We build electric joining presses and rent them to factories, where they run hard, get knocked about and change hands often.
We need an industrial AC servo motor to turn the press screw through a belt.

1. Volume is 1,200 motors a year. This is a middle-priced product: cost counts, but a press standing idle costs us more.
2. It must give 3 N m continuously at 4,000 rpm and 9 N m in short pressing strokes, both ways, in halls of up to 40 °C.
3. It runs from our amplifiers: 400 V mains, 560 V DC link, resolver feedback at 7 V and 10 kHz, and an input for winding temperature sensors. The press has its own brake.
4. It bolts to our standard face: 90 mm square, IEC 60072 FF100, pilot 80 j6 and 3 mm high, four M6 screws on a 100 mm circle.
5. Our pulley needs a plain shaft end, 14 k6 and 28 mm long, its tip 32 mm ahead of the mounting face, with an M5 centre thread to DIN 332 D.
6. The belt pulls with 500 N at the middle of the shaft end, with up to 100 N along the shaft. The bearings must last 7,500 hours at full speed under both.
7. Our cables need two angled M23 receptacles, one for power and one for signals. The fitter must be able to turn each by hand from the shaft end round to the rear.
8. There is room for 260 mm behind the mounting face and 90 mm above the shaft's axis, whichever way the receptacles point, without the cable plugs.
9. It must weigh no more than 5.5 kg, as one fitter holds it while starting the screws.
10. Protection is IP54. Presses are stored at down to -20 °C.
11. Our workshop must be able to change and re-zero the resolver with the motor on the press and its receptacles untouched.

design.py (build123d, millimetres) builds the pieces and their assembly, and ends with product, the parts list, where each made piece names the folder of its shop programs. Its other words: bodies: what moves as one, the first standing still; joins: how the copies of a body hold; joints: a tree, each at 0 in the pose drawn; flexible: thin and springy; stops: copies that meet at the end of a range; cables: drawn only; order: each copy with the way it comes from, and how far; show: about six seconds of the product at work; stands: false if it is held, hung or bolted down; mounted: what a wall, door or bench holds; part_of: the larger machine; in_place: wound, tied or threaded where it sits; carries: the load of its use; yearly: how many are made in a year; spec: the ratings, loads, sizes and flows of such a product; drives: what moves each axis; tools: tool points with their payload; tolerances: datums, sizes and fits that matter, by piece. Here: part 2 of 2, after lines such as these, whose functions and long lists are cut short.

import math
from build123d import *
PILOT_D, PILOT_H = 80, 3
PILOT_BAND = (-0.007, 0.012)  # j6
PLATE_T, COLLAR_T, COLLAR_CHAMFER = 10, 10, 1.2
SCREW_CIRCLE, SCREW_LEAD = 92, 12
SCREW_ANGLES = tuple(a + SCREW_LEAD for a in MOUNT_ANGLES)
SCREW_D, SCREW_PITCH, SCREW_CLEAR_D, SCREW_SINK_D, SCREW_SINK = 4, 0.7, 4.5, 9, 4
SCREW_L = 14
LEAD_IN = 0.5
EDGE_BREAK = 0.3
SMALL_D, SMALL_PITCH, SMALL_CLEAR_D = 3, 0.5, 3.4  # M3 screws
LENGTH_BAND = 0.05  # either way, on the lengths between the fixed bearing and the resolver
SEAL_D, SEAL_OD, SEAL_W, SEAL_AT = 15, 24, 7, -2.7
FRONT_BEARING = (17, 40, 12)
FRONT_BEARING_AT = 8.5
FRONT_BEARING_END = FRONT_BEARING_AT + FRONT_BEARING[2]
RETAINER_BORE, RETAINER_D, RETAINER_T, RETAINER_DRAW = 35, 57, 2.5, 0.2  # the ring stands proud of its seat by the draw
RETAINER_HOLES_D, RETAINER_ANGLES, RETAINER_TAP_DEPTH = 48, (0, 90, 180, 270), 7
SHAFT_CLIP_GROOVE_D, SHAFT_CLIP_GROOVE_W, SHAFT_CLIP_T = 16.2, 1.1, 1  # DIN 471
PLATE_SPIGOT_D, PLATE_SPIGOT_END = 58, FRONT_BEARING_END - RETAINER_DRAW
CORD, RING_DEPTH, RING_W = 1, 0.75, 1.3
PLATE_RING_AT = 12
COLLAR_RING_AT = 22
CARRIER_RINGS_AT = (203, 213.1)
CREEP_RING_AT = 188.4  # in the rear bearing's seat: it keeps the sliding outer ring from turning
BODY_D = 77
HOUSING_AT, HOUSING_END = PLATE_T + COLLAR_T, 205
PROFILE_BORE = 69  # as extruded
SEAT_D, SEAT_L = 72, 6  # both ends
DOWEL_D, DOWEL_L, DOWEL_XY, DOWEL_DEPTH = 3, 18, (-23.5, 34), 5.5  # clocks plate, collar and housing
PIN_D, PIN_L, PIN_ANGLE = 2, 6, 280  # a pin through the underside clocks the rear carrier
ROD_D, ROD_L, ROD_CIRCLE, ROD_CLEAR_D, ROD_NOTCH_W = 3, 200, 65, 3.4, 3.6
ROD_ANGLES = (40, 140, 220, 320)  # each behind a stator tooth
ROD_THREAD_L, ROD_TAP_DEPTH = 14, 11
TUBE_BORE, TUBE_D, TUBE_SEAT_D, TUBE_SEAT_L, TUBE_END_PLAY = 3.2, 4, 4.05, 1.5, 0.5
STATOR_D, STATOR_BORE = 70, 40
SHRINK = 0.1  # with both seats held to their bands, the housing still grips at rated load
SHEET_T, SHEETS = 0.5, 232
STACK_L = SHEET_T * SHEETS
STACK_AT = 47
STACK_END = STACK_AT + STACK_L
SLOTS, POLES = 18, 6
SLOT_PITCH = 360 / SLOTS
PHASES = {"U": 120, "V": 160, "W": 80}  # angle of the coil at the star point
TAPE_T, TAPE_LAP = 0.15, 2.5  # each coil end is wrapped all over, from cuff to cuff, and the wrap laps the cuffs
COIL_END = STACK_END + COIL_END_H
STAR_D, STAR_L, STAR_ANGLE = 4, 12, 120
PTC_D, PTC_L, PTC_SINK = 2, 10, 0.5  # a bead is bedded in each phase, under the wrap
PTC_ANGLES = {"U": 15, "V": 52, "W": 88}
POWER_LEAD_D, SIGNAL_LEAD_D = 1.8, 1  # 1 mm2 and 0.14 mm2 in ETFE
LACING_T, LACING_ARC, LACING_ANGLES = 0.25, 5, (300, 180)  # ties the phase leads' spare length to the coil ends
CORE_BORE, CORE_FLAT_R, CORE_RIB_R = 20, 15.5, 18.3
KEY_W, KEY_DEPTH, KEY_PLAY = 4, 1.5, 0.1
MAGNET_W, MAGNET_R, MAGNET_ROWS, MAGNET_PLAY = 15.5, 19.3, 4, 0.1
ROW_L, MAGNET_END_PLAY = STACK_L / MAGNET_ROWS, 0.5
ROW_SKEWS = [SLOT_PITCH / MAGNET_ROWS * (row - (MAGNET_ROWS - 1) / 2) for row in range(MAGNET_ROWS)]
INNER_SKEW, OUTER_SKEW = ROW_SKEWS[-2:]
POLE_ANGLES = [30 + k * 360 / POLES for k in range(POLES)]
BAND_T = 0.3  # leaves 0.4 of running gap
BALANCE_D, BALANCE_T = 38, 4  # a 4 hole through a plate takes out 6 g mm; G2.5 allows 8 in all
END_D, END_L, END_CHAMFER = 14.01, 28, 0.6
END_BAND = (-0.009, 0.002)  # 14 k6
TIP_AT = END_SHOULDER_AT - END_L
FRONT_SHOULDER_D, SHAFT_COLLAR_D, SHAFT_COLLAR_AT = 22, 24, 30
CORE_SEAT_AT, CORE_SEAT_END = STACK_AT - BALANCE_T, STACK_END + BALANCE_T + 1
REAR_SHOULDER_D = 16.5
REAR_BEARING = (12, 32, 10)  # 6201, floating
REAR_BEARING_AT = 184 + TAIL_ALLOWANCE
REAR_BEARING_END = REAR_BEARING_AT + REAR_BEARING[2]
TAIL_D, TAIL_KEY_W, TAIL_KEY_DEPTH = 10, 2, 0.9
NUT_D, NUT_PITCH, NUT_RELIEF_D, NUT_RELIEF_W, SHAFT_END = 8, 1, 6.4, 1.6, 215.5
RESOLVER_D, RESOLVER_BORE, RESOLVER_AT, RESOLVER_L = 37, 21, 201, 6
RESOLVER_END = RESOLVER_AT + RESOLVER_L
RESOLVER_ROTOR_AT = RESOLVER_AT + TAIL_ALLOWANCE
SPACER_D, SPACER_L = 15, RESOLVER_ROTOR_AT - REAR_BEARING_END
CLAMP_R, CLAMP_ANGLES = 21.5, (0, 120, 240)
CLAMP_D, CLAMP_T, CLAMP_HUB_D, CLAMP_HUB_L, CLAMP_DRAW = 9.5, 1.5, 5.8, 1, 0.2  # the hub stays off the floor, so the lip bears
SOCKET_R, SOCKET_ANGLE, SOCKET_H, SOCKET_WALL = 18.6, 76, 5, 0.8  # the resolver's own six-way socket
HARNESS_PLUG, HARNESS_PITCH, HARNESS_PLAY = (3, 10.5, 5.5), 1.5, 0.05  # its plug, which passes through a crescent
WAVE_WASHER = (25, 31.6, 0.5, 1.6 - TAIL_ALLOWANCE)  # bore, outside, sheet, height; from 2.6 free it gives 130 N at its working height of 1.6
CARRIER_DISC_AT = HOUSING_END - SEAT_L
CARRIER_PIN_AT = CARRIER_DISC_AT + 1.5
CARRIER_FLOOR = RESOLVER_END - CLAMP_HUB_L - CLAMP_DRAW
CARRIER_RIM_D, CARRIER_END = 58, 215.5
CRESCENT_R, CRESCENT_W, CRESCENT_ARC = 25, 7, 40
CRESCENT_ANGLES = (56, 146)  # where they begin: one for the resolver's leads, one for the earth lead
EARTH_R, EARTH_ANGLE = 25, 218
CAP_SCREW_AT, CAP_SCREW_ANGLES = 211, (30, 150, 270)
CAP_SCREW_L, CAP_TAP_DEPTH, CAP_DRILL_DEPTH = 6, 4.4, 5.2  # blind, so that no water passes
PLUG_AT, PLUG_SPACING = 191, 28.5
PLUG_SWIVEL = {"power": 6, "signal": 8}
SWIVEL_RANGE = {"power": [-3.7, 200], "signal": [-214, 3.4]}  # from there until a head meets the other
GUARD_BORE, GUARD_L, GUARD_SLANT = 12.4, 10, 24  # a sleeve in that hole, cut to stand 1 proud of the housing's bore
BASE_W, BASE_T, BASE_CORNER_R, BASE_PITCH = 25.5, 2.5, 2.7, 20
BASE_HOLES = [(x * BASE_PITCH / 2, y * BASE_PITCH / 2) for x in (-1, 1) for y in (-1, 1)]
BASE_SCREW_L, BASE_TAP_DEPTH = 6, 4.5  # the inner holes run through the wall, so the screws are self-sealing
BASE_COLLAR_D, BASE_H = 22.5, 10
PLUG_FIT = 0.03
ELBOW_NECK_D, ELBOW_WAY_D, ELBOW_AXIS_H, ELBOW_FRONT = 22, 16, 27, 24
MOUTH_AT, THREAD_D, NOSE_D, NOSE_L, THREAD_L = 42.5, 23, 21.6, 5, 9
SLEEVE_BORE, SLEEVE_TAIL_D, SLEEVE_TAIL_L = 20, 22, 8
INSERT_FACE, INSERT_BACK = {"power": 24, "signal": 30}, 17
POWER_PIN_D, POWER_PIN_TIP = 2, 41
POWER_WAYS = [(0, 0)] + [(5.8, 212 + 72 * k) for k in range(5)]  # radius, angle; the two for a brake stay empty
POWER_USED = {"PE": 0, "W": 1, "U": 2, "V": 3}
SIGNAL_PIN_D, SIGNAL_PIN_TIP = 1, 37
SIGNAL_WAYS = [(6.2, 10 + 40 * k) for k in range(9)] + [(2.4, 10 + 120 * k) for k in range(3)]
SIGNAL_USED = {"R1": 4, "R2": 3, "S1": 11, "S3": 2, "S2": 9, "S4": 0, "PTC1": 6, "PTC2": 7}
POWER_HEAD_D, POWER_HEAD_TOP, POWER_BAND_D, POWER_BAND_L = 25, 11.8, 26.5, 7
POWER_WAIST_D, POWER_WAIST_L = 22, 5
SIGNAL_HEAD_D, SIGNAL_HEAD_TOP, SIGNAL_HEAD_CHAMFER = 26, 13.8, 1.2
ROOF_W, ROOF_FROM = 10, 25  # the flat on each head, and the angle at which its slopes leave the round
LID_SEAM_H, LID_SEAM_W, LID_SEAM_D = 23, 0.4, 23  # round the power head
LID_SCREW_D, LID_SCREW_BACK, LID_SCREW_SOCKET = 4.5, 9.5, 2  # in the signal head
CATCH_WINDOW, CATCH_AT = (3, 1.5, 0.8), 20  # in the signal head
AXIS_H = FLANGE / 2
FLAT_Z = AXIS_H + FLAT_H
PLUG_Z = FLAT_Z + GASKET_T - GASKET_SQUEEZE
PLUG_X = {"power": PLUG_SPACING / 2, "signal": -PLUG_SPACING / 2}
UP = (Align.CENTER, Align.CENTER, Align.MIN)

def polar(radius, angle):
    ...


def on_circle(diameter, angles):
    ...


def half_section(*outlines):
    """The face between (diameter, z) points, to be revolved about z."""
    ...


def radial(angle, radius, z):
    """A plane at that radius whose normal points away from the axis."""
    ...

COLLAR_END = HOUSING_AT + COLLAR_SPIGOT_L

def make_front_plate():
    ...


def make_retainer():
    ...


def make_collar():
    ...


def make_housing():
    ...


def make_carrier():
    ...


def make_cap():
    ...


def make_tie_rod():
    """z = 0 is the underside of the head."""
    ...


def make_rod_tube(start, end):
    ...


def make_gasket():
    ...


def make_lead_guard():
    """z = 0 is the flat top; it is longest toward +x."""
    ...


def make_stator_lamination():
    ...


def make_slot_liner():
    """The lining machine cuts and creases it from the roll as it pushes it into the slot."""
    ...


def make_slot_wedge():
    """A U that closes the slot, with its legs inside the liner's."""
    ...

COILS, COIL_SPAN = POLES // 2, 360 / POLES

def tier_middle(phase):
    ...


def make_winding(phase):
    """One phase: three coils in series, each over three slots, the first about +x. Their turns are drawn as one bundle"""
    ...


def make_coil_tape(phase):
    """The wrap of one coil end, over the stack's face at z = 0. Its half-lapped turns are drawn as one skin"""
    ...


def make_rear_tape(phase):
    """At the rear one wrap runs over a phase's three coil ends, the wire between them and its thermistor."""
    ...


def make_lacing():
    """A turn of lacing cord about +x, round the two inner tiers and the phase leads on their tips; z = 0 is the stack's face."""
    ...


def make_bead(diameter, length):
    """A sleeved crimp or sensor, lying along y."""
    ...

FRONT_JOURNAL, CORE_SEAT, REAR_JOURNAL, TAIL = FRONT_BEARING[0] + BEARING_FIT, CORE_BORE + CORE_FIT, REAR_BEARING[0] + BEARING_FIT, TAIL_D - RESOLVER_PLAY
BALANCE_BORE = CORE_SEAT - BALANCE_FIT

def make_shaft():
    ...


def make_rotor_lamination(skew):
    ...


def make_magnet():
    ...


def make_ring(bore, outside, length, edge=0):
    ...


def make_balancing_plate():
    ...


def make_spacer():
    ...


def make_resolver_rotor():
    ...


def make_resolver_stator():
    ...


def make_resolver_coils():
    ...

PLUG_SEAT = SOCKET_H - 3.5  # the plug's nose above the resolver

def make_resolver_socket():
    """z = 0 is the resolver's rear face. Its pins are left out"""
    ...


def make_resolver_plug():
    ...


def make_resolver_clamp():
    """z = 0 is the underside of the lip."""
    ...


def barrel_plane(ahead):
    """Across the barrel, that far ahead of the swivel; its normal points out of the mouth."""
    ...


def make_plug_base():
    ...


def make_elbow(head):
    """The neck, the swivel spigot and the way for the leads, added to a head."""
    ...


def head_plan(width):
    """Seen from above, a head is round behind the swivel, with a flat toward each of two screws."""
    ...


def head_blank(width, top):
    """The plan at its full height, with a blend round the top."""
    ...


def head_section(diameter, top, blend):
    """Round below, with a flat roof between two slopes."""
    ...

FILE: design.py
def make_power_elbow():
    band_end = ELBOW_FRONT - POWER_BAND_L
    with BuildPart() as head:
        extrude(barrel_plane(band_end) * head_section(POWER_HEAD_D, POWER_HEAD_TOP, 1), amount=-ELBOW_FRONT - POWER_HEAD_D)
        add(head_blank(POWER_HEAD_D, POWER_HEAD_TOP), mode=Mode.INTERSECT)
        with BuildSketch(Plane.XY.offset(LID_SEAM_H)):
            Rectangle(2 * POWER_HEAD_D, 2 * MOUTH_AT)
            add(head_plan(LID_SEAM_D), mode=Mode.SUBTRACT)
        extrude(amount=LID_SEAM_W, mode=Mode.SUBTRACT)
        with BuildSketch(barrel_plane(band_end)):  # the waist is sunk on both sides, and leaves a spine
            Circle(POWER_HEAD_D)
            Circle(POWER_WAIST_D / 2, mode=Mode.SUBTRACT)
            Rectangle(ROOF_W + 4, 2 * POWER_HEAD_D, mode=Mode.SUBTRACT)
        extrude(amount=-POWER_WAIST_L, mode=Mode.SUBTRACT)
        extrude(barrel_plane(band_end) * head_section(POWER_BAND_D, POWER_HEAD_TOP, 1), amount=POWER_BAND_L)
        with Locations((0, -band_end - 1, ELBOW_AXIS_H + POWER_HEAD_TOP)):
            Box(5, 2.5, 1, mode=Mode.SUBTRACT)  # window of the latch
    return make_elbow(head.part)


def make_signal_elbow():
    with BuildPart() as head:
        extrude(barrel_plane(ELBOW_FRONT) * head_section(SIGNAL_HEAD_D, SIGNAL_HEAD_TOP, 6), amount=-ELBOW_FRONT - SIGNAL_HEAD_D)
        chamfer(head.faces().sort_by(Axis.Y)[0].edges(), SIGNAL_HEAD_CHAMFER)
        add(head_blank(SIGNAL_HEAD_D, SIGNAL_HEAD_TOP), mode=Mode.INTERSECT)
        roof = Plane.XY.offset(ELBOW_AXIS_H + SIGNAL_HEAD_TOP)
        with BuildSketch(roof):  # the lid's sunk screw: the gap round its head, and its socket
            with Locations((0, LID_SCREW_BACK)):
                Circle(LID_SCREW_D / 2 + EDGE_BREAK)
                Circle(LID_SCREW_D / 2, mode=Mode.SUBTRACT)
                RegularPolygon(LID_SCREW_SOCKET / 2, 6, major_radius=False)
        extrude(amount=-1.5, mode=Mode.SUBTRACT)
        with Locations(roof.location * Pos(0, -CATCH_AT)):
            Box(*CATCH_WINDOW, mode=Mode.SUBTRACT)
    return make_elbow(head.part)


def make_sleeve(slots=0):
    """The mouth, with an M23 x 1 thread for the nut of the cable's plug; z is the distance ahead of the swivel."""
    thread_at, nose_at = MOUTH_AT - NOSE_L - THREAD_L, MOUTH_AT - NOSE_L
    with BuildPart() as sleeve:
        revolve(half_section([(SLEEVE_BORE, ELBOW_FRONT - SLEEVE_TAIL_L), (SLEEVE_TAIL_D, ELBOW_FRONT - SLEEVE_TAIL_L), (SLEEVE_TAIL_D, ELBOW_FRONT), (NOSE_D, ELBOW_FRONT),
                              (NOSE_D, thread_at), (THREAD_D, thread_at), (THREAD_D, nose_at - LEAD_IN), (NOSE_D, nose_at), (NOSE_D, MOUTH_AT - EDGE_BREAK),
                              (NOSE_D - 2 * EDGE_BREAK, MOUTH_AT), (SLEEVE_BORE, MOUTH_AT)]), Axis.Z)
        if slots:  # for a quick-lock plug
            with Locations((0, 0, thread_at)):
                with PolarLocations(NOSE_D / 2, slots, 40):
                    Box(2, 4.5, THREAD_L, align=(Align.MIN, Align.CENTER, Align.MIN), mode=Mode.SUBTRACT)
    return sleeve.part


def make_power_insert():
    face = INSERT_FACE["power"]
    with BuildPart() as insert:
        with Locations((0, 0, INSERT_BACK)):
            Cylinder((SLEEVE_BORE + PLUG_FIT) / 2, MOUTH_AT - INSERT_BACK, align=UP)
        with BuildSketch(Plane.XY.offset(face)):
            Circle(SLEEVE_BORE / 2 - 0.9)
            with PolarLocations(SLEEVE_BORE / 2 - 1.6, 3, 45, 270):  # coding flats
                Rectangle(2, 10, align=(Align.MIN, Align.CENTER), mode=Mode.SUBTRACT)
        extrude(amount=MOUTH_AT - face, mode=Mode.SUBTRACT)
        with Locations(*[polar(*way) for way in POWER_WAYS]):
            Cylinder((POWER_PIN_D - PLUG_FIT) / 2, face, align=UP, mode=Mode.SUBTRACT)
    return insert.part


def make_signal_insert():
    face = INSERT_FACE["signal"]
    with BuildPart() as insert:
        with Locations((0, 0, INSERT_BACK)):
            Cylinder((SLEEVE_BORE + PLUG_FIT) / 2, face - INSERT_BACK - 1, align=UP)
            Cylinder(SLEEVE_BORE / 2 - 1.5, face - INSERT_BACK, align=UP)
        with Locations(*[polar(*way) for way in SIGNAL_WAYS]):
            Cylinder((SIGNAL_PIN_D - PLUG_FIT) / 2, face, align=UP, mode=Mode.SUBTRACT)
    return insert.part


CONTACT_BACK = INSERT_BACK - 1


def make_contact(diameter, tip):
    with BuildPart() as contact:
        with Locations((0, 0, CONTACT_BACK)):
            Cylinder(diameter / 2, tip - CONTACT_BACK, align=UP)
        fillet(contact.edges().sort_by(Axis.Z)[-1], 0.45 * diameter)
    return contact.part


# ---------------------------------------------------------------- standard parts

def make_o_ring(bore, cord):
    with BuildPart() as ring:
        Torus((bore + cord) / 2, cord / 2)
    return ring.part


def make_bearing_ring(size, outer):
    """The inner ring with its raceway, or the outer ring with the track of the balls and both shields."""
    bore, outside, width = size
    land, pitch_r, ball_r = bore + 0.32 * (outside - bore), (bore + outside) / 4, 0.145 * (outside - bore)
    with BuildPart() as ring:
        if outer:
            add(make_ring(land + 0.2, outside, width, EDGE_BREAK))
            with Locations((0, 0, 1)):
                add(make_ring(land, outside - 0.32 * (outside - bore), width - 2), mode=Mode.SUBTRACT)
            with Locations((0, 0, width / 2)):
                Torus(pitch_r, ball_r)
        else:
            add(make_ring(bore, land, width, EDGE_BREAK))
            with Locations((0, 0, width / 2)):
                Torus(pitch_r, ball_r + 0.02, mode=Mode.SUBTRACT)
    return ring.part


def make_shaft_seal():
    r, room = SEAL_D / 2, (SEAL_OD - SEAL_D) / 2
    case = [(0.93, 0), (1, 0.1), (1, 0.9), (0.93, 1), (0.76, 1), (0.72, 0.95), (0.72, 0.28)]
    lip = [(0.3, 0.28), (0.25, 0.42), (0.3, 0.56), (0.3, 0.76), (0.36, 0.8), (0.36, 0.88), (0.3, 0.95), (0.23, 0.95), (0, 0.72), (0.205, 0.28), (0.22, 0)]
    with BuildPart() as seal:
        with BuildSketch(Plane.XZ):
            Polygon(*[(r + a * room, b * SEAL_W) for a, b in case], *[(r + a * SEAL_W, b * SEAL_W) for a, b in lip], align=None)
            with Locations((r + 0.34 * SEAL_W, 0.66 * SEAL_W)):
                Circle(0.07 * SEAL_W)  # garter spring
        revolve(axis=Axis.Z)
    return seal.part


def make_wave_washer():
    bore, outside, sheet, height = WAVE_WASHER
    wave = (height - sheet) / 2
    rims = [Edge.make_spline([(*polar(d / 2, a), wave + wave * math.cos(math.radians(3 * a))) for a in range(0, 360, 10)], periodic=True) for d in (bore, outside)]
    with BuildPart() as washer:
        extrude(Face.make_surface_from_curves(*rims), amount=sheet, dir=(0, 0, 1))
    return washer.part


def make_shaft_circlip():
    inner, lug, back, hole, wide, gap = SHAFT_CLIP_GROOVE_D / 2, 3.8, 2.3, 1.7, 3.4, 3.3
    across = (gap + wide) / 2
    with BuildPart() as ring:
        with BuildSketch() as flat:
            with Locations((0, 0.2 * back)):
                Circle(inner + 0.8 * back)
            with Locations((-across, -0.6 * inner), (across, -0.6 * inner)):
                Rectangle(wide, inner + lug, align=(Align.CENTER, Align.MAX))
            Circle(inner + lug, mode=Mode.INTERSECT)
            Circle(inner, mode=Mode.SUBTRACT)
            Rectangle(gap, inner + 2 * lug, align=(Align.CENTER, Align.MAX), mode=Mode.SUBTRACT)
            fillet(flat.vertices(), 0.15 * back)
            down = math.sqrt((inner + lug - hole) ** 2 - across**2)
            with Locations((-across, -down), (across, -down)):
                Circle(hole / 2, mode=Mode.SUBTRACT)
        extrude(amount=SHAFT_CLIP_T)
    return ring.part


LUG_T, LUG_BARREL_D, LUG_L = 0.75, 3.3, 9
EARTH_WASHER = (3.2, 7, 0.5)  # DIN 137, pressed flat


def make_earth_lug():
    with BuildPart() as lug:
        with BuildSketch():
            Circle(2.85)
            Rectangle(LUG_L / 2, 2.8, align=(Align.MIN, Align.CENTER))
            Circle(1.6, mode=Mode.SUBTRACT)
        extrude(amount=LUG_T)
        with BuildSketch(Plane.YZ.offset(LUG_L)):
            with Locations((0, LUG_BARREL_D / 2)):
                Circle(LUG_BARREL_D / 2)
                Circle(LUG_BARREL_D / 2 - LUG_T, mode=Mode.SUBTRACT)
        extrude(amount=-4.8)
    return lug.part


def make_pan_screw(d, length, head_d, head_h):
    with BuildPart() as screw:
        with BuildSketch(Plane.XZ):
            with BuildLine():
                Polyline((0.3 * head_d, head_h), (0, head_h), (0, -length), (0.38 * d, -length), (d / 2, 0.12 * d - length), (d / 2, 0), (head_d / 2, 0), (head_d / 2, 0.45 * head_h))
                TangentArc((head_d / 2, 0.45 * head_h), (0.3 * head_d, head_h), tangent=(0, 1))
            make_face()
        revolve(axis=Axis.Z)
        for turn in (0, 90):  # cross recess
            with BuildSketch(Plane.XZ.rotated((0, 0, turn))):
                Polygon((-0.55 * d, head_h), (-0.15 * d, 0.4 * head_h), (0.15 * d, 0.4 * head_h), (0.55 * d, head_h), align=None)
            extrude(amount=0.12 * d, both=True, mode=Mode.SUBTRACT)
    return screw.part


def make_socket_screw(d, length, head_d, socket):
    with BuildPart() as screw:
        revolve(half_section([(0, d), (head_d - 0.2 * d, d), (head_d, 0.9 * d), (head_d, 0), (d, 0), (d, 0.12 * d - length), (0.76 * d, -length), (0, -length)]), Axis.Z)
        with BuildSketch(Plane.XY.offset(d)):
            RegularPolygon(socket / 2, 6, major_radius=False)
        extrude(amount=-0.55 * d, mode=Mode.SUBTRACT)
    return screw.part


def make_countersunk_screw(d, length):
    with BuildPart() as screw:
        revolve(half_section([(0, 0), (2.24 * d, 0), (d, -0.62 * d), (d, 0.1 * d - length), (0.8 * d, -length), (0, -length)]), Axis.Z)
        with BuildSketch():
            RegularPolygon(d / 3, 6, major_radius=False)
        extrude(amount=-0.44 * d, mode=Mode.SUBTRACT)
    return screw.part


def make_nut(d, flats, height):
    corner = flats / math.cos(math.radians(30))
    bevel = 0.4 * (corner - flats)
    with BuildPart() as nut:
        with BuildSketch():
            RegularPolygon(flats / 2, 6, major_radius=False)
        extrude(amount=height)
        revolve(half_section([(d, 0), (flats, 0), (corner + 0.1, bevel), (corner + 0.1, height - bevel), (flats, height), (d, height)]), Axis.Z, mode=Mode.INTERSECT)
    return nut.part


def make_dowel(d, length):
    with BuildPart() as dowel:
        Cylinder(d / 2, length, align=UP)
        chamfer(dowel.edges().filter_by(GeomType.CIRCLE), 0.1 * d)
    return dowel.part


# ---------------------------------------------------------------- places

SHAFT_AXIS = Plane((0, 0, AXIS_H), x_dir=(-1, 0, 0), z_dir=(0, 1, 0)).location
FLIP = Rot(180, 0, 0)


def at(station=0, turn=0, xy=(0, 0)):
    return SHAFT_AXIS * Pos(*xy, station) * Rot(0, 0, turn)


def base_place(plug):
    return Pos(PLUG_X[plug], PLUG_AT, PLUG_Z)


def elbow_place(plug):
    return base_place(plug) * Rot(0, 0, PLUG_SWIVEL[plug])


def barrel_place(plug, xy=(0, 0)):
    return elbow_place(plug) * barrel_plane(0).location * Pos(*xy)


SLOT_ANGLES = [SLOT_PITCH * (k + 0.5) for k in range(SLOTS)]
SHEET_STATIONS = [STACK_AT + k * SHEET_T for k in range(SHEETS)]
FRONT_TAPE_PLACES = {phase: [at(STACK_AT, angle + k * 360 / COILS) * FLIP for k in range(COILS)] for phase, angle in PHASES.items()}
ROD_PLACES = on_circle(ROD_CIRCLE, ROD_ANGLES)
FRONT_TUBE, REAR_TUBE = (COLLAR_END - TUBE_SEAT_L, STACK_AT - TUBE_END_PLAY), (STACK_END + TUBE_END_PLAY, CARRIER_DISC_AT + TUBE_SEAT_L)
ROW_SHEETS = SHEETS // MAGNET_ROWS
CORE_PLACES = [at(z) if ROW_SKEWS[k // ROW_SHEETS] > 0 else at(z + SHEET_T) * Rot(0, 180, 0) for k, z in enumerate(SHEET_STATIONS)]
MAGNET_ANGLES = [a + skew for skew in ROW_SKEWS for a in POLE_ANGLES]
MAGNET_PLACES = [at(STACK_AT + k // POLES * ROW_L + MAGNET_END_PLAY / 2, a) for k, a in enumerate(MAGNET_ANGLES)]
POWER_PINS = {name: polar(*POWER_WAYS[k]) for name, k in POWER_USED.items()}
SIGNAL_PINS = {name: polar(*SIGNAL_WAYS[k]) for name, k in SIGNAL_USED.items()}
STAR_PLACE = at(COIL_END + TAPE_T + STAR_D / 2, STAR_ANGLE, polar(tier_middle("U"), STAR_ANGLE))
PTC_PLACES = {phase: at(COIL_END + PTC_D / 2 - PTC_SINK, a, polar(tier_middle(phase), a)) for phase, a in PTC_ANGLES.items()}
SOCKET_PLACE = at(RESOLVER_END, SOCKET_ANGLE, polar(SOCKET_R, SOCKET_ANGLE))
LUG_PLACE = at(CARRIER_FLOOR, EARTH_ANGLE - 100, polar(EARTH_R, EARTH_ANGLE))

if __name__ == "__main__":
    stator_lamination, magnet, lead_guard = make_stator_lamination(), make_magnet(), make_lead_guard()
    outer_lamination, inner_lamination = make_rotor_lamination(OUTER_SKEW), make_rotor_lamination(INNER_SKEW)
    liner, wedge, tie_rod, balancing_plate = make_slot_liner(), make_slot_wedge(), make_tie_rod(), make_balancing_plate()
    case_ring, gasket, plug_base = make_o_ring(SEAT_D - 2 * CORD, CORD), make_gasket(), make_plug_base()
    flange_screw, clamp_screw = make_pan_screw(SCREW_D, SCREW_L, 8, 3.1), make_pan_screw(SMALL_D, 8, 5.6, 2.4)
    base_screw, cap_screw = make_socket_screw(SMALL_D, BASE_SCREW_L, 5.5, 2.5), make_countersunk_screw(SMALL_D, CAP_SCREW_L)
    pin, resolver_clamp, thermistor, lacing = make_dowel(PIN_D, PIN_L), make_resolver_clamp(), make_bead(PTC_D, PTC_L), make_lacing()
    front_tube, rear_tube, coil_tapes = make_rod_tube(*FRONT_TUBE), make_rod_tube(*REAR_TUBE), {phase: make_coil_tape(phase) for phase in PHASES}
    power_contact, signal_contact = make_contact(POWER_PIN_D, POWER_PIN_TIP), make_contact(SIGNAL_PIN_D, SIGNAL_PIN_TIP)
    assembly = Compound(children=[
        at() * make_housing(),  # Housing-1
        at() * make_front_plate(),  # Front plate-1
        at() * make_collar(),  # Collar-1
        at() * make_carrier(),  # Rear carrier-1
        at() * make_cap(),  # Rear cap-1
        at(PLATE_T + (COLLAR_T - DOWEL_L) / 2, xy=DOWEL_XY) * make_dowel(DOWEL_D, DOWEL_L),  # Dowel-1
        at() * radial(PIN_ANGLE, BODY_D / 2 - PIN_L, CARRIER_PIN_AT).location * pin,  # Clocking pin-1
        *[at(CARRIER_END, xy=xy) * tie_rod for xy in ROD_PLACES],  # Tie rod
        *[at(FRONT_TUBE[0], xy=xy) * front_tube for xy in ROD_PLACES],  # Front rod tube
        *[at(REAR_TUBE[0], xy=xy) * rear_tube for xy in ROD_PLACES],  # Rear rod tube
        *[at(SCREW_SINK, 20, xy) * FLIP * flange_screw for xy in on_circle(SCREW_CIRCLE, SCREW_ANGLES)],  # Flange screw
        *[at() * radial(a, BODY_D / 2 - 0.04, CAP_SCREW_AT).location * cap_screw for a in CAP_SCREW_ANGLES],  # Cap screw
        at(PLATE_RING_AT + RING_W / 2) * make_o_ring(PLATE_SPIGOT_D - 2 * CORD, CORD),  # Plate O-ring-1
        *[at(z + RING_W / 2) * case_ring for z in (COLLAR_RING_AT, *CARRIER_RINGS_AT)],  # Case O-ring
        *[at(z) * stator_lamination for z in SHEET_STATIONS],  # Stator lamination
        *[at(STACK_AT, a) * liner for a in SLOT_ANGLES],  # Slot liner
        *[at(STACK_AT, a) * wedge for a in SLOT_ANGLES],  # Slot wedge
        at(STACK_AT, PHASES["U"]) * make_winding("U"),  # Winding U-1
        at(STACK_AT, PHASES["V"]) * make_winding("V"),  # Winding V-1
        at(STACK_AT, PHASES["W"]) * make_winding("W"),  # Winding W-1
        *[place * coil_tapes["U"] for place in FRONT_TAPE_PLACES["U"]],  # Coil tape U
        *[place * coil_tapes["V"] for place in FRONT_TAPE_PLACES["V"]],  # Coil tape V
        *[place * coil_tapes["W"] for place in FRONT_TAPE_PLACES["W"]],  # Coil tape W
        at(STACK_END, PHASES["U"]) * make_rear_tape("U"),  # Rear tape U-1
        at(STACK_END, PHASES["V"]) * make_rear_tape("V"),  # Rear tape V-1
        at(STACK_END, PHASES["W"]) * make_rear_tape("W"),  # Rear tape W-1
        STAR_PLACE * make_bead(STAR_D, STAR_L),  # Star point crimp-1
        *[place * thermistor for place in PTC_PLACES.values()],  # Thermistor
        *[at(STACK_END, a) * lacing for a in LACING_ANGLES],  # Lead lacing
        at() * make_shaft(),  # Shaft-1
        *[place * outer_lamination for place in CORE_PLACES[:ROW_SHEETS] + CORE_PLACES[-ROW_SHEETS:]],  # Outer rotor lamination
        *[place * inner_lamination for place in CORE_PLACES[ROW_SHEETS:-ROW_SHEETS]],  # Inner rotor lamination
        *[at(z) * balancing_plate for z in (CORE_SEAT_AT, STACK_END)],  # Balancing plate
        *[place * magnet for place in MAGNET_PLACES],  # Magnet
        at(STACK_AT) * make_ring(2 * MAGNET_R, 2 * (MAGNET_R + BAND_T), STACK_L),  # Rotor band-1
        at(SEAL_AT + SEAL_W) * FLIP * make_shaft_seal(),  # Shaft seal-1
        at(FRONT_BEARING_AT) * make_bearing_ring(FRONT_BEARING, True),  # Front bearing outer ring-1
        at(FRONT_BEARING_AT) * make_bearing_ring(FRONT_BEARING, False),  # Front bearing inner ring-1
        at(FRONT_BEARING_END) * make_retainer(),  # Bearing retainer-1
        *[at(FRONT_BEARING_END + RETAINER_T, xy=xy) * clamp_screw for xy in on_circle(RETAINER_HOLES_D, RETAINER_ANGLES)],  # Retainer screw
        at(FRONT_BEARING_AT - SHAFT_CLIP_T) * make_shaft_circlip(),  # Shaft circlip-1
        at(REAR_BEARING_AT) * make_bearing_ring(REAR_BEARING, True),  # Rear bearing outer ring-1
        at(REAR_BEARING_AT) * make_bearing_ring(REAR_BEARING, False),  # Rear bearing inner ring-1
        at(CREEP_RING_AT + RING_W / 2) * make_o_ring(REAR_BEARING[1], CORD),  # Bearing O-ring-1
        at(REAR_BEARING_END) * make_wave_washer(),  # Wave washer-1
        at(REAR_BEARING_END) * make_spacer(),  # Resolver spacer-1
        at(RESOLVER_ROTOR_AT) * make_resolver_rotor(),  # Resolver rotor-1

        at(RESOLVER_ROTOR_AT + RESOLVER_L) * make_nut(NUT_D, 13, 6.8),  # Resolver nut-1
        at(RESOLVER_AT) * make_resolver_stator(),  # Resolver stator-1
        at(RESOLVER_AT) * make_resolver_coils(),  # Resolver coils-1
        SOCKET_PLACE * make_resolver_socket(),  # Resolver socket-1
        SOCKET_PLACE * Pos(0, 0, PLUG_SEAT) * make_resolver_plug(),  # Resolver plug-1
        *[at(RESOLVER_END, xy=xy) * resolver_clamp for xy in on_circle(2 * CLAMP_R, CLAMP_ANGLES)],  # Resolver clamp
        *[at(RESOLVER_END + CLAMP_T, xy=xy) * clamp_screw for xy in on_circle(2 * CLAMP_R, CLAMP_ANGLES)],  # Clamp screw
        LUG_PLACE * make_earth_lug(),  # Earth lug-1
        LUG_PLACE * Pos(0, 0, LUG_T) * make_ring(*EARTH_WASHER),  # Earth washer-1
        LUG_PLACE * Pos(0, 0, LUG_T + EARTH_WASHER[2]) * make_pan_screw(SMALL_D, 6, 5.6, 2.4),  # Earth screw-1
        *[Pos(x, PLUG_AT, FLAT_Z) * Rot(0, 0, 0 if x > 0 else 180) * lead_guard for x in PLUG_X.values()],  # Lead guard
        *[Pos(x, PLUG_AT, FLAT_Z) * gasket for x in PLUG_X.values()],  # Connector gasket
        *[base_place(plug) * Pos(x, y, BASE_T) * base_screw for plug in PLUG_X for x, y in BASE_HOLES],  # Connector screw
        base_place("power") * plug_base,  # Power base-1
        elbow_place("power") * make_power_elbow(),  # Power elbow-1
        barrel_place("power") * make_sleeve(),  # Power sleeve-1
        barrel_place("power") * Pos(0, 0, MOUTH_AT - NOSE_L - THREAD_L - 1) * make_o_ring(NOSE_D - 0.2, 2),  # Power ring-1
        barrel_place("power") * make_power_insert(),  # Power insert-1
        *[barrel_place("power", xy) * power_contact for xy in POWER_PINS.values()],  # Power contact
        base_place("signal") * make_plug_base(),  # Signal base-1
        elbow_place("signal") * make_signal_elbow(),  # Signal elbow-1
        barrel_place("signal") * make_sleeve(3),  # Signal sleeve-1
        barrel_place("signal") * Pos(0, 0, INSERT_FACE["signal"] + 3) * make_o_ring(SLEEVE_BORE - 2.8, 1.5),  # Signal ring-1
        barrel_place("signal") * Pos(0, 0, MOUTH_AT - NOSE_L - THREAD_L - 0.75) * make_o_ring(NOSE_D - 0.2, 1.5),  # Signal stop ring-1
        barrel_place("signal") * make_signal_insert(),  # Signal insert-1
        *[barrel_place("signal", xy) * signal_contact for xy in SIGNAL_PINS.values()],  # Signal contact
    ])


# ---------------------------------------------------------------- product

def copies(name, count):
    return [f"{name}-{k + 1}" for k in range(count)]


def put(names, way, travel):
    return {"put": [names] if isinstance(names, str) else names, "from": list(way), "travel": travel}


def one_by_one(names, way, travel):
    return [put(name, way, travel) for name in names]


def outward(angle):
    x, y = polar(1, angle)
    return [-x, 0, y]


def ahead(plug):
    x, y = polar(1, PLUG_SWIVEL[plug] - 90)
    return [x, y, 0]


def phase_in(slot_angle):
    return next(phase for phase, angle in PHASES.items() if (slot_angle - angle + COIL_SPAN / 2) % COIL_SPAN == 0)


def tapes(phase):
    return [*copies(f"Coil tape {phase}", COILS), f"Rear tape {phase}-1"]


def phase_steps(phase, thermistor):
    """The inserter draws a phase's coils and their wedges in with one stroke; its ends are then pressed into their tier and wrapped."""
    return [put([wedge for wedge, slot in zip(WEDGES, SLOT_ANGLES) if phase_in(slot) == phase], REAR, 145), {"put": [f"Winding {phase}-1"], "in_place": "wound"},
            put(thermistor, REAR, 10), *({"put": [tape], "in_place": "wound"} for tape in tapes(phase))]


def pack_steps(row):
    """A row's laminations are bonded to a pack on a mandrel."""
    return {"group": f"pack {row + 1}", "steps": [{"put": PACKS[row][:1]}, *one_by_one(PACKS[row][1:], REAR, 2)]}


def head_parts(plug):
    """What swivels on the base: the shell (elbow, sleeve and rings), and the insert with its contacts."""
    name, pins = plug.capitalize(), {"power": POWER_PINS, "signal": SIGNAL_PINS}[plug]
    shell = [f"{name} {part}-1" for part in ("elbow", "sleeve", {"power": "ring", "signal": "stop ring"}[plug])]
    return shell, [f"{name} insert-1", *copies(f"{name} contact", len(pins))]


def insert_steps(plug):
    insert, *contacts = head_parts(plug)[1]
    return [{"group": f"{plug} insert", "steps": [{"put": [insert]}, put(contacts, [-v for v in ahead(plug)], 30)]}, put(f"@{plug} insert", ahead(plug), 30)]


def head_joins(plug):
    (elbow, sleeve, ring), (insert, *contacts) = head_parts(plug)
    return [[*pair, "press"] for pair in ((sleeve, elbow), (insert, sleeve), (ring, sleeve), *((contact, insert) for contact in contacts))]


def base_screw_step(name, hole):
    """The tail's flats free two screws at a time: the rear ones as the head stands, the front ones with the head swung to the rear."""
    return put(name, ABOVE, 45) if hole[1] > 0 else {"put": [name], "path": [[0, 0, BASE_SCREW_L + 0.2], [0, -40, 0]]}


def swivel(plug):
    return {"name": f"{plug} swivel", "type": "hinge", "on": "case", "moves": f"{plug} head", "at": [PLUG_X[plug], PLUG_AT, PLUG_Z + BASE_H], "axis": [0, 0, 1],
            "range": SWIVEL_RANGE[plug], "holds_by": [f"{plug.capitalize()} elbow-1", f"{plug.capitalize()} base-1"]}


FRONT, REAR, ABOVE = (0, -1, 0), (0, 1, 0), (0, 0, 1)
STATOR_SHEETS, OUTER_SHEETS = copies("Stator lamination", SHEETS), copies("Outer rotor lamination", 2 * ROW_SHEETS)
ROTOR_SHEETS = [*OUTER_SHEETS[:ROW_SHEETS], *copies("Inner rotor lamination", 2 * ROW_SHEETS), *OUTER_SHEETS[ROW_SHEETS:]]
PACKS = [ROTOR_SHEETS[row * ROW_SHEETS:(row + 1) * ROW_SHEETS] for row in range(MAGNET_ROWS)]
THERMISTORS = copies("Thermistor", len(PHASES))
MAGNETS, LINERS, WEDGES = copies("Magnet", POLES * MAGNET_ROWS), copies("Slot liner", SLOTS), copies("Slot wedge", SLOTS)
POWER_PLUG = "M23 angled swivel receptacle, power, 4 crimp pins of 2 mm, 630 V 20 A"
SIGNAL_PLUG = "M23 angled swivel receptacle, signal, 12-way, 8 crimp pins of 1 mm, 160 V 7 A"
PLUG_THREAD = [{"male": True, "d": THREAD_D, "pitch": 1, "from": [0, 0, MOUTH_AT - NOSE_L], "to": [0, 0, MOUTH_AT - NOSE_L - THREAD_L]}]
RESOLVER = "frameless resolver size 15, three-speed variable reluctance, 7 V 10 kHz"
WIRE = {"bought": "enamelled copper winding wire 0.6, grade 2, class 200: 3 coils of 45 turns, 45 m", "material": "copper", "finish": "copper", "grams": 114}
TAPE = {"bought": "aramid paper insulating tape 0.08, class 220, wound half-lapped", "material": "aramid paper", "finish": "#e8dfc4 plastic"}
LAMINATE = {"material": "aramid paper and polyester laminate", "finish": "white plastic", "flexible": True}
TUBE = {"material": "epoxy glass laminate", "finish": "#b9c48a plastic"}
BLACK = "#17181a paint"


# Leads
STAR_TAIL_D = 1  # winding wire in a sleeve
LEAD_OUT_ANGLES = {"U": 340, "V": 375, "W": 332}
LEAD_RADII = {"U": 25.9, "V": 24.1, "W": 22.3}  # side by side on the coil ends
STAR_TAILS = {"U": (144, 1), "V": (150, 1), "W": (104, -1)}  # angle on the coil ends, end of the crimp
PTC_LOOPS = {"PTC1": (27, 335), "PTC2": (23, 35)}  # radius of each lead's spare length, and the angle at which it turns back
PTC_LOOP_AT, PTC_BEND_R = 188, 3.5
RESOLVER_LEADS = ("R1", "R2", "S1", "S3", "S2", "S4")
COLOURS = {"U": "black", "V": "red", "W": "white", "PE": "#7fb52a", "R1": "orange", "R2": "white", "S1": "red", "S3": "black", "S2": "yellow", "S4": "blue", "PTC1": "brown", "PTC2": "brown"}


def via(place, point, way, body="case"):
    """A point of a lead and its direction, given in the frame of a place."""
    start = (place * Pos(*point)).position
    heading = ((place * Pos(Vector(point) + Vector(way))).position - start).normalized()
    return [body, [round(v, 2) for v in start], [round(v, 3) for v in heading]]


def up_to_pin(plug, pin):
    """Through the flat top, up the neck and round the elbow into a contact; leads of higher pins rise further back."""
    (x, rise), elbow, head, bend = pin, elbow_place(plug), f"{plug} head", 7
    across, back, height = 0.7 * x, 1 + 0.5 * rise, ELBOW_AXIS_H + rise
    return [via(elbow, (across, back, -GUARD_L / 2), (0, 0, 1)), via(elbow, (across, back, height - bend), (0, 0, 1), head),
            via(elbow, (across, back - bend, height), (0, -1, 0), head), via(elbow, (x, -CONTACT_BACK, height), (0, -1, 0), head)]


def lead(name, diameter, *through):
    return {"d": diameter, "finish": f"{COLOURS[name]} plastic", "through": list(through)}


def phase_lead(phase):
    """It is long enough to be crimped outside the receptacle's mouth; drawn back, it lies half round the coil ends and is laced there."""
    start = via(at(COIL_END, LEAD_OUT_ANGLES[phase]), (tier_middle(phase), 0, 0), (0, -1, 0.3))
    laid = [via(at(COIL_END + TAPE_T + POWER_LEAD_D / 2, a), (LEAD_RADII[phase], 0, 0), (0, -1, 0)) for a in range(LACING_ANGLES[0], LACING_ANGLES[1] - 1, -30)]
    rise = via(at(PLUG_AT - 2, 142), (LEAD_RADII[phase], 0, 0), (0, -1, 0.4))
    return lead(phase, POWER_LEAD_D, start, *laid, rise, *up_to_pin("power", POWER_PINS[phase]))


def star_tail(phase):
    angle, end = STAR_TAILS[phase]
    return lead(phase, STAR_TAIL_D, via(at(COIL_END, angle), (tier_middle(phase), 0, 0), (0.3, -end, 0.7)), via(STAR_PLACE, (0, end * STAR_L / 2, 0), (0, -end, 0)))


def resolver_lead(way, name):
    place, bend = SOCKET_PLACE * Pos(0, (way - (len(RESOLVER_LEADS) - 1) / 2) * HARNESS_PITCH, PLUG_SEAT + HARNESS_PLUG[2]), (CRESCENT_R - SOCKET_R) / 2
    through = CARRIER_DISC_AT - RESOLVER_END - PLUG_SEAT - HARNESS_PLUG[2]
    return lead(name, SIGNAL_LEAD_D, via(place, (0, 0, 0), (0, 0, 1)), via(place, (bend, 0, bend), (1, 0, 0)), via(place, (2 * bend, 0, 0), (0, 0, -1)),
                via(place, (2 * bend, 0, through), (0, 0, -1)), *up_to_pin("signal", SIGNAL_PINS[name]))


def spare_loop(name):
    """Half a turn of a thermistor lead toward the rear."""
    (radius, angle), bend = PTC_LOOPS[name], PTC_BEND_R
    place = at(PTC_LOOP_AT, angle)
    return [via(place, (radius, 0, 0), (0, -1, 0)), via(place, (radius, -bend, bend), (0, 0, 1)), via(place, (radius, 0, 2 * bend), (0, 1, 0))]


def thermistor_leads():
    """From one pin through the three beads in series to the other. Both ends are long enough to be crimped outside the receptacle's mouth;
    drawn back, each lies in a loop over the carrier's boss, behind the phase leads."""
    beads = list(PTC_PLACES.values())
    links = [lead("PTC1", SIGNAL_LEAD_D, via(a, (0, PTC_L / 2, 0), (0, 1, 0.3)), via(b, (0, -PTC_L / 2, 0), (0, 1, -0.3))) for a, b in zip(beads, beads[1:])]
    ways = {"PTC1": [via(beads[0], (0, -PTC_L / 2, 0), (0, -1, 0.3)), *spare_loop("PTC1"),
                     via(at(PTC_LOOP_AT + 2 * PTC_BEND_R, PTC_ANGLES["U"]), (PTC_LOOPS["PTC1"][0], 0, 0), (0, 1, 0))],
            "PTC2": [via(beads[-1], (0, PTC_L / 2, 0), (0, 1, 1)), via(beads[-1], (0, PTC_L / 2 + 1, 2.8), (0, 0, 1)),
                     via(at(PTC_LOOP_AT, PTC_ANGLES["W"]), (PTC_LOOPS["PTC2"][0], 0, 0), (0, -1, 0)), *spare_loop("PTC2")]}
    ends = [lead(name, SIGNAL_LEAD_D, *way, *up_to_pin("signal", SIGNAL_PINS[name])) for name, way in ways.items()]
    return links + ends


def earth_lead():
    start, middle = CRESCENT_ANGLES[1], (CARRIER_FLOOR + CARRIER_DISC_AT) / 2
    return lead("PE", POWER_LEAD_D, via(LUG_PLACE, (LUG_L, 0, LUG_BARREL_D / 2), (1, 0, 0)), via(at(middle, start + CRESCENT_ARC * 2 / 3), (CRESCENT_R, 0, 0), (0, -1, -0.8)),
                via(at(CARRIER_DISC_AT - 3, start), (CRESCENT_R, 0, 0), (0, -1, -0.4)), *up_to_pin("power", POWER_PINS["PE"]))


product = {
    "name": "AC servo motor",
    "yearly": 1200,
    "pieces": {
        "Housing": {"folder": "housing", "material": "aluminium 6082-T6", "finish": BLACK},
        "Front plate": {"folder": "front_plate", "material": "aluminium 6061-T6", "finish": "aluminium"},
        "Collar": {"folder": "collar", "material": "aluminium 6061-T6", "finish": BLACK},
        "Rear carrier": {"folder": "rear_carrier", "material": "aluminium 6061-T6", "finish": "aluminium"},
        "Rear cap": {"folder": "rear_cap", "material": "aluminium 6061-T6", "finish": BLACK},
        "Bearing retainer": {"folder": "bearing_retainer", "material": "structural steel S355", "finish": "zinc steel"},
        "Tie rod": {"folder": "tie_rod", "material": "bolt steel 23MnB4", "finish": "zinc steel",
                    "threads": [{"male": True, "d": ROD_D, "pitch": SMALL_PITCH, "from": [0, 0, ROD_THREAD_L - ROD_L], "to": [0, 0, -ROD_L]}]},
        "Shaft": {"folder": "shaft", "material": "steel C45", "finish": "bright steel"},
        "Stator lamination": {"folder": "stator_lamination", "material": "electrical steel M400-50A", "finish": "steel"},
        "Outer rotor lamination": {"folder": "outer_rotor_lamination", "material": "electrical steel M400-50A", "finish": "steel"},
        "Inner rotor lamination": {"folder": "inner_rotor_lamination", "material": "electrical steel M400-50A", "finish": "steel"},
        "Balancing plate": {"folder": "balancing_plate", "material": "brass C360", "finish": "brass"},
        "Resolver spacer": {"folder": "resolver_spacer", "material": "stainless steel 303", "finish": "stainless steel"},
        "Connector gasket": {"folder": "connector_gasket", "material": "rubber FKM", "finish": "black rubber"},
        **{f"Winding {phase}": WIRE for phase in PHASES},
        "Slot liner": {"bought": "slot insulation NMN 0.25, class F (155 C), 10 kV, from the roll", **LAMINATE, "grams": 0.65},
        "Slot wedge": {"bought": "U-shaped slot closure NMN 0.25, class F (155 C), 10 kV, cut to length", **LAMINATE, "grams": 0.3},
        **{f"Coil tape {phase}": {**TAPE, "grams": 0.2} for phase in PHASES},
        **{f"Rear tape {phase}": {**TAPE, "grams": 0.7} for phase in PHASES},
        "Lead lacing": {"bought": "flat braided glass lacing cord 2 x 0.25, class H", "material": "glass fibre twine", "finish": "white plastic", "grams": 0.05, "flexible": True},
        "Front rod tube": {"bought": "epoxy glass insulating tube 4 x 3.2, class F, cut to 22.5", **TUBE, "grams": 0.2},
        "Rear rod tube": {"bought": "epoxy glass insulating tube 4 x 3.2, class F, cut to 37", **TUBE, "grams": 0.3},
        "Star point crimp": {"bought": "insulated closed-end crimp splice 1.5 mm2, 600 V", "material": "copper", "finish": "white plastic", "grams": 0.5},
        "Thermistor": {"bought": "bead of a triple PTC winding thermistor DIN 44082, 145 C, sleeved", "material": "ceramic", "finish": "blue plastic", "grams": 0.2},
        "Magnet": {"bought": "sintered neodymium loaf magnet N42SH 28.5 x 15.5 x 3.8, nickel plated", "material": "neodymium", "finish": "nickel", "grams": 10.8},
        "Rotor band": {"bought": "glass banding tape 0.15 x 20 with epoxy, two layers", "material": "glass fibre", "finish": "#b9a66a plastic", "grams": 8},
        # Both bearings are shielded, with C3 clearance and grease for 150 C.
        "Front bearing outer ring": {"bought": "BEARING 6203"},
        "Front bearing inner ring": {"bought": "BEARING 6203"},
        "Rear bearing outer ring": {"bought": "BEARING 6201"},
        "Rear bearing inner ring": {"bought": "BEARING 6201"},
        "Shaft seal": {"bought": "rotary shaft seal 15 x 24 x 7, type A, FKM", "material": "rubber FKM", "finish": "black rubber", "grams": 3.5},
        "Retainer screw": {"bought": "ISO7045 M3x8"},
        "Shaft circlip": {"bought": "shaft circlip DIN 471 17 x 1, groove 16.2 x 1.1", "material": "spring steel", "finish": "blackened spring steel", "grams": 0.8, "flexible": True},
        "Wave washer": {"bought": "wave spring washer for bearing 6201, 31.6 x 25 x 0.5, 130 N", "material": "spring steel", "finish": "bright steel", "grams": 1.1, "flexible": True},
        "Resolver rotor": {"bought": RESOLVER, "material": "laminated silicon steel", "finish": "steel", "grams": 9},
        "Resolver stator": {"bought": RESOLVER, "material": "laminated silicon steel", "finish": "steel", "grams": 22},
        "Resolver coils": {"bought": RESOLVER, "material": "copper", "finish": "copper", "grams": 9},
        "Resolver socket": {"bought": RESOLVER, "material": "PPS-GF40", "finish": "black plastic", "grams": 0.4},
        "Resolver plug": {"bought": "keyed latching crimp plug, 6-way, 1.5 pitch, 1 A, 150 C", "material": "PA46", "finish": "white plastic", "grams": 0.3},
        "Resolver nut": {"bought": "ISO4032 M8x1"},
        "Resolver clamp": {"bought": "synchro clamp (servo-mount clip) 9.5 x 2.5 for M3", "material": "stainless steel", "finish": "stainless steel", "grams": 0.9},
        "Clamp screw": {"bought": "ISO7045 M3x8"},
        "Earth lug": {"bought": "bare crimp ring terminal M3, 0.5-1.5 mm2", "material": "copper, tinned", "finish": "tin", "grams": 0.4},
        "Earth washer": {"bought": "DIN137 M3"},
        "Earth screw": {"bought": "ISO7045 M3x6"},
        "Lead guard": {"bought": "silicone insulating sleeving 14 x 0.8, cut on the slant", "material": "silicone", "finish": "white plastic", "grams": 0.4},
        "Dowel": {"bought": "ISO2338 3x18"},
        "Clocking pin": {"bought": f"ISO2338 {PIN_D}x{PIN_L}"},
        "Flange screw": {"bought": f"ISO7045 M{SCREW_D}x{SCREW_L}", "finish": "zinc steel"},
        "Cap screw": {"bought": f"ISO10642 M{SMALL_D}x{CAP_SCREW_L}", "finish": "blackened steel"},
        "Connector screw": {"bought": "self-sealing hexagon socket cap screw M3x6, FKM ring under the head", "material": "stainless steel", "finish": "blackened steel", "grams": 0.8,
                            "threads": [{"male": True, "d": SMALL_D, "pitch": SMALL_PITCH, "from": [0, 0, 0], "to": [0, 0, -BASE_SCREW_L]}]},
        "Plate O-ring": {"bought": "ORING 56x1", "material": "rubber FKM"},
        "Case O-ring": {"bought": "ORING 70x1", "material": "rubber FKM"},
        "Bearing O-ring": {"bought": "ORING 32x1", "material": "rubber FKM"},
        "Power base": {"bought": POWER_PLUG, "material": "zinc", "finish": BLACK, "grams": 13},
        "Power elbow": {"bought": POWER_PLUG, "material": "zinc", "finish": BLACK, "grams": 55},
        "Power sleeve": {"bought": POWER_PLUG, "material": "brass", "finish": "nickel", "grams": 16, "threads": PLUG_THREAD},
        "Power ring": {"bought": POWER_PLUG, "material": "rubber FKM", "finish": "black rubber", "grams": 0.4},
        "Power insert": {"bought": POWER_PLUG, "material": "PA6", "finish": "#8c1c14 plastic", "grams": 4},
        "Power contact": {"bought": POWER_PLUG, "material": "brass", "finish": "gold", "grams": 0.6},
        "Signal base": {"bought": SIGNAL_PLUG, "material": "zinc", "finish": BLACK, "grams": 13},
        "Signal elbow": {"bought": SIGNAL_PLUG, "material": "zinc", "finish": BLACK, "grams": 60},
        "Signal sleeve": {"bought": SIGNAL_PLUG, "material": "brass", "finish": "nickel", "grams": 16, "threads": PLUG_THREAD},
        "Signal ring": {"bought": SIGNAL_PLUG, "material": "rubber FKM", "finish": "#4f8f2f plastic", "grams": 0.2},
        "Signal stop ring": {"bought": SIGNAL_PLUG, "material": "rubber FKM", "finish": "black rubber", "grams": 0.2},
        "Signal insert": {"bought": SIGNAL_PLUG, "material": "PBT", "finish": "#ddd3b4 plastic", "grams": 4},
        "Signal contact": {"bought": SIGNAL_PLUG, "material": "brass", "finish": "gold", "grams": 0.15},
    },
    "bodies": {
        "case": ["Housing-1"],
        "rotor": ["Shaft-1", *ROTOR_SHEETS, *MAGNETS, *copies("Balancing plate", 2), "Rotor band-1", "Front bearing inner ring-1", "Rear bearing inner ring-1",
                  "Shaft circlip-1", "Resolver spacer-1", "Resolver rotor-1", "Resolver nut-1"],
        "power head": sum(head_parts("power"), []),
        "signal head": sum(head_parts("signal"), ["Signal ring-1"]),
    },
    # Every screw, nut and tie rod but the earth screw also has medium-strength thread locker, which is not listed
    "joins": [
        *[[a, b, "glue"] for a, b in zip(STATOR_SHEETS, STATOR_SHEETS[1:])],  # bonding varnish
        *[[sheet, "Housing-1", "press"] for sheet in STATOR_SHEETS],  # the stack is shrunk in as one, with retaining compound
        *[[a, b, "glue"] for pack in PACKS for a, b in zip(pack, pack[1:])],  # bonding varnish
        *[[name, "Shaft-1", "press"] for name in (*ROTOR_SHEETS, *copies("Balancing plate", 2))],  # the key clocks the packs, and the rear plate closes the stack
        # Impregnating resin binds all that lies in the stator; one neighbour is named for each piece
        *[[liner, STATOR_SHEETS[SHEETS // 2], "glue"] for liner in LINERS],
        *[[wedge, liner, "glue"] for wedge, liner in zip(WEDGES, LINERS)],
        *[[liner, f"Winding {phase_in(slot)}-1", "glue"] for liner, slot in zip(LINERS, SLOT_ANGLES)],
        *[[name, f"Winding {phase}-1", "glue"] for phase, thermistor in zip(PHASES, THERMISTORS) for name in (*tapes(phase), thermistor)],
        ["Star point crimp-1", "Rear tape U-1", "glue"],
        *[[lacing, "Rear tape V-1", "tie"] for lacing in copies("Lead lacing", len(LACING_ANGLES))],
        # A magnet is glued to all the laminations under it; the middle one is named
        *[[name, ROTOR_SHEETS[k // POLES * ROW_SHEETS + ROW_SHEETS // 2], "glue"] for k, name in enumerate(MAGNETS)],
        *[["Rotor band-1", name, "glue"] for name in MAGNETS],
        ["Front bearing inner ring-1", "Shaft-1", "press"], ["Rear bearing inner ring-1", "Shaft-1", "press"],
        ["Shaft seal-1", "Front plate-1", "press"],  # its rubber case is sold 0.2 over the size drawn
        ["Dowel-1", "Collar-1", "press"], ["Clocking pin-1", "Housing-1", "press"],
        *[[tube, seat, "glue"] for name, seat in (("Front rod tube", "Collar-1"), ("Rear rod tube", "Rear carrier-1")) for tube in copies(name, len(ROD_ANGLES))],
        ["Bearing retainer-1", "Front bearing outer ring-1", "clamp"], ["Resolver plug-1", "Resolver socket-1", "snap"],
        *[[guard, "Housing-1", "glue"] for guard in copies("Lead guard", 2)],  # silicone adhesive
        *[[clamp, "Resolver stator-1", "clamp"] for clamp in copies("Resolver clamp", len(CLAMP_ANGLES))],
        *head_joins("power"), *head_joins("signal"), ["Signal ring-1", "Signal sleeve-1", "press"],  # as sold, these parts are clipped together
    ],
    # The swivels are set by hand when the motor is cabled, and stay by their own friction.
    "joints": [{"name": "shaft", "type": "hinge", "on": "case", "moves": "rotor", "at": [0, 0, AXIS_H], "axis": [0, -1, 0]}, *map(swivel, PLUG_X)],
    "stops": [{"joint": f"{plug} swivel", "at": end, "between": ["Power elbow-1", "Signal elbow-1"]} for plug in PLUG_X for end in SWIVEL_RANGE[plug]],
    "drives": [{"joint": "shaft", "by": ["Stator lamination-1", "Rotor band-1"], "rated": 3, "peak": 9, "speed": 24000, "brake": False}],
    "tools": [{"on": "Shaft-1", "at": [0, TIP_AT + END_L / 2, AXIS_H], "payload_kg": 50}],
    # All supply comes from the servo amplifier in its cabinet, which limits the current and holds the fuses and the stop circuit (safe torque off).
    # The motor has no brake and no board.
    # Motor: three phases from the 560 V link, 2.4 A rated, 7.2 A peak: power pins U, V, W > 1 mm2 leads > windings > star point crimp.
    # Earth: the middle power pin, 1 mm2 > ring lug under the cap, on bare metal of the rear carrier, which the tie rods clamp to the housing with 2700 N at least.
    # Resolver: 7 V, 10 kHz, 50 mA on signal pins R1 and R2; cosine back on S1 and S3, sine on S2 and S4, to the amplifier's feedback input;
    # six leads run from the pins to a keyed plug on the resolver, under the cap.
    # Thermistor: 2.5 V, 1 mA from the amplifier's PTC input, on two signal pins, through one bead in each phase.
    "cables": [*map(phase_lead, PHASES), *map(star_tail, PHASES), earth_lead(), *(resolver_lead(*way) for way in enumerate(RESOLVER_LEADS)), *thermistor_leads()],
    "order": [
        {"group": "stator", "steps": [  # the stack is bonded and ground before the liners go in, and impregnated at the end
            {"put": STATOR_SHEETS[:1]}, *one_by_one(STATOR_SHEETS[1:], REAR, 2),
            put(LINERS, REAR, 130),
            *[step for phase, thermistor in zip(PHASES, THERMISTORS) for step in phase_steps(phase, thermistor)],
            put("Star point crimp-1", REAR, 10)]},
        {"put": ["Housing-1"]},
        put("Clocking pin-1", outward(PIN_ANGLE), 8),
        put("@stator", FRONT, 170),  # with the housing at 150 C; a jig in the housing's dowel hole clocks it by its slot
        # The receptacles are wired while the housing's rear end is open: the leads are drawn out through their mouths, crimped and loaded.
        # Earth lug and resolver plug are on their leads already, and hang out at the rear.
        put(copies("Lead guard", 2), ABOVE, 18), put(copies("Connector gasket", 2), ABOVE, 5),
        *[put([f"{plug.capitalize()} base-1", *head_parts(plug)[0]], ABOVE, 45) for plug in PLUG_X],
        *map(base_screw_step, copies("Connector screw", 8), BASE_HOLES * 2),
        *insert_steps("power"), *insert_steps("signal"), put("Signal ring-1", ahead("signal"), 20),
        *[{"put": [lacing], "in_place": "tied"} for lacing in copies("Lead lacing", len(LACING_ANGLES))],
        {"group": "collar", "steps": [
            {"put": ["Collar-1"]}, put("Dowel-1", REAR, 20), put("Case O-ring-1", REAR, 10), put(copies("Front rod tube", 4), REAR, 5)]},
        put("@collar", FRONT, 35),
        {"group": "carrier", "steps": [
            {"put": ["Rear carrier-1"]}, put("Case O-ring-2", FRONT, 32), put("Case O-ring-3", REAR, 6), put("Wave washer-1", FRONT, 22),
            put("Bearing O-ring-1", FRONT, 16), put(copies("Rear rod tube", 4), FRONT, 5)]},
        put("@carrier", REAR, 50),  # lug and plug are passed through its crescents first, and their leads are drawn after them
        put(copies("Tie rod", 4), REAR, 205),
        *map(pack_steps, range(MAGNET_ROWS)),
        {"group": "rotor", "steps": [  # the packs go on warm at 180 C, the plates at 220 C
            {"put": ["Shaft-1"]}, put("Balancing plate-1", REAR, 180), *[put(f"@pack {row + 1}", REAR, 175) for row in range(MAGNET_ROWS)], put("Balancing plate-2", REAR, 55),
            *[put(name, outward(a), 10) for name, a in zip(MAGNETS, MAGNET_ANGLES)],
            {"put": ["Rotor band-1"], "in_place": "wound"},
            put(["Rear bearing outer ring-1", "Rear bearing inner ring-1"], REAR, 35)]},
        {"group": "front end", "steps": [
            {"put": ["Front plate-1"]}, put("Plate O-ring-1", REAR, 20), put(["Front bearing outer ring-1", "Front bearing inner ring-1"], REAR, 22),
            put("Bearing retainer-1", REAR, 10), put(copies("Retainer screw", 4), REAR, 12),
            put("@rotor", REAR, 65), put("Shaft circlip-1", FRONT, 45), put("Shaft seal-1", FRONT, 42)]},
        put("@front end", FRONT, 220),
        put(copies("Flange screw", 4), FRONT, 25),
        put("Resolver spacer-1", REAR, 28), put("Resolver rotor-1", REAR, 20), put("Resolver nut-1", REAR, 14),
        put(["Resolver stator-1", "Resolver coils-1", "Resolver socket-1"], REAR, 22),
        put(copies("Resolver clamp", 3), REAR, 14), put(copies("Clamp screw", 3), REAR, 20), put("Resolver plug-1", REAR, 12),
        put("Earth lug-1", REAR, 14), put("Earth washer-1", REAR, 14), put("Earth screw-1", REAR, 18),
        put("Rear cap-1", REAR, 18),
        *[put(name, outward(a), 10) for name, a in zip(copies("Cap screw", 3), CAP_SCREW_ANGLES)],
    ],
    "show": [{"move": {"shaft": 720}, "seconds": 2}, {"move": {"shaft": 630}, "seconds": 0.8}, {"move": {"shaft": 810}, "seconds": 1}, {"move": {"shaft": 0}, "seconds": 2.2}],
    "stands": False,
    "mounted": ["Front plate-1"],
    "part_of": "electric press",
    "carries": [{"on": ["Shaft-1"], "newtons": 500}],
    "tolerances": {  # the shrink fits that warmth loosens, the standard faces, and the lengths that place resolver and wave washer
        "Housing": {"features": [{"at": [0, STATOR_D / 2, STACK_AT + STACK_L / 2], "size": "JS7"},
                                 {"at": [0, (PROFILE_BORE + SEAT_D) / 4, CARRIER_DISC_AT], "place": LENGTH_BAND}]},
        "Front plate": {"features": [{"at": [0, PILOT_D / 2, -PILOT_H / 2], "size": list(PILOT_BAND)}]},
        "Collar": {"features": [{"at": [0, BODY_D / 2, HOUSING_AT], "place": LENGTH_BAND}]},
        "Shaft": {"datums": [[0, -CORE_SEAT / 2, STACK_AT + STACK_L / 2], [0, FRONT_SHOULDER_D / 2 - LEAD_IN, FRONT_BEARING_END],
                             [0, CORE_BORE / 2 - KEY_DEPTH, STACK_AT + STACK_L / 2]],
                  "features": [{"at": [0, END_D / 2, TIP_AT + END_L / 2], "size": list(END_BAND)},
                               {"at": [0, (REAR_BEARING[0] + REAR_SHOULDER_D) / 4, REAR_BEARING_AT], "place": LENGTH_BAND}]},
        "Resolver spacer": {"features": [{"at": [0, (TAIL_D + SPACER_D) / 4, 0], "place": LENGTH_BAND}]},
        "Stator lamination": {"features": [{"at": [0, (STATOR_D + SHRINK) / 2, SHEET_T / 2], "size": [0, 0.019]}]},
        "Balancing plate": {"features": [{"at": [0, BALANCE_BORE / 2, BALANCE_T / 2], "size": "H7"}]},
    },
    "spec": {
        "grams": 4900,
        "volts": 400, "watts": 1250, "ip": 54,  # the amplifier's mains, and the power at the shaft
        "mates": [["Front plate-1", "PCD 100"], ["Shaft-1", "M5"], ["Power sleeve-1", "M23x1"], ["Signal sleeve-1", "M23x1"]],
        "loads": [{"joint": "shaft", "newton_metres": 9}, {"on": "Shaft-1", "newtons": 500, "way": [0, 0, -1], "at": [0, TIP_AT + END_L / 2, AXIS_H]}],
    },
}
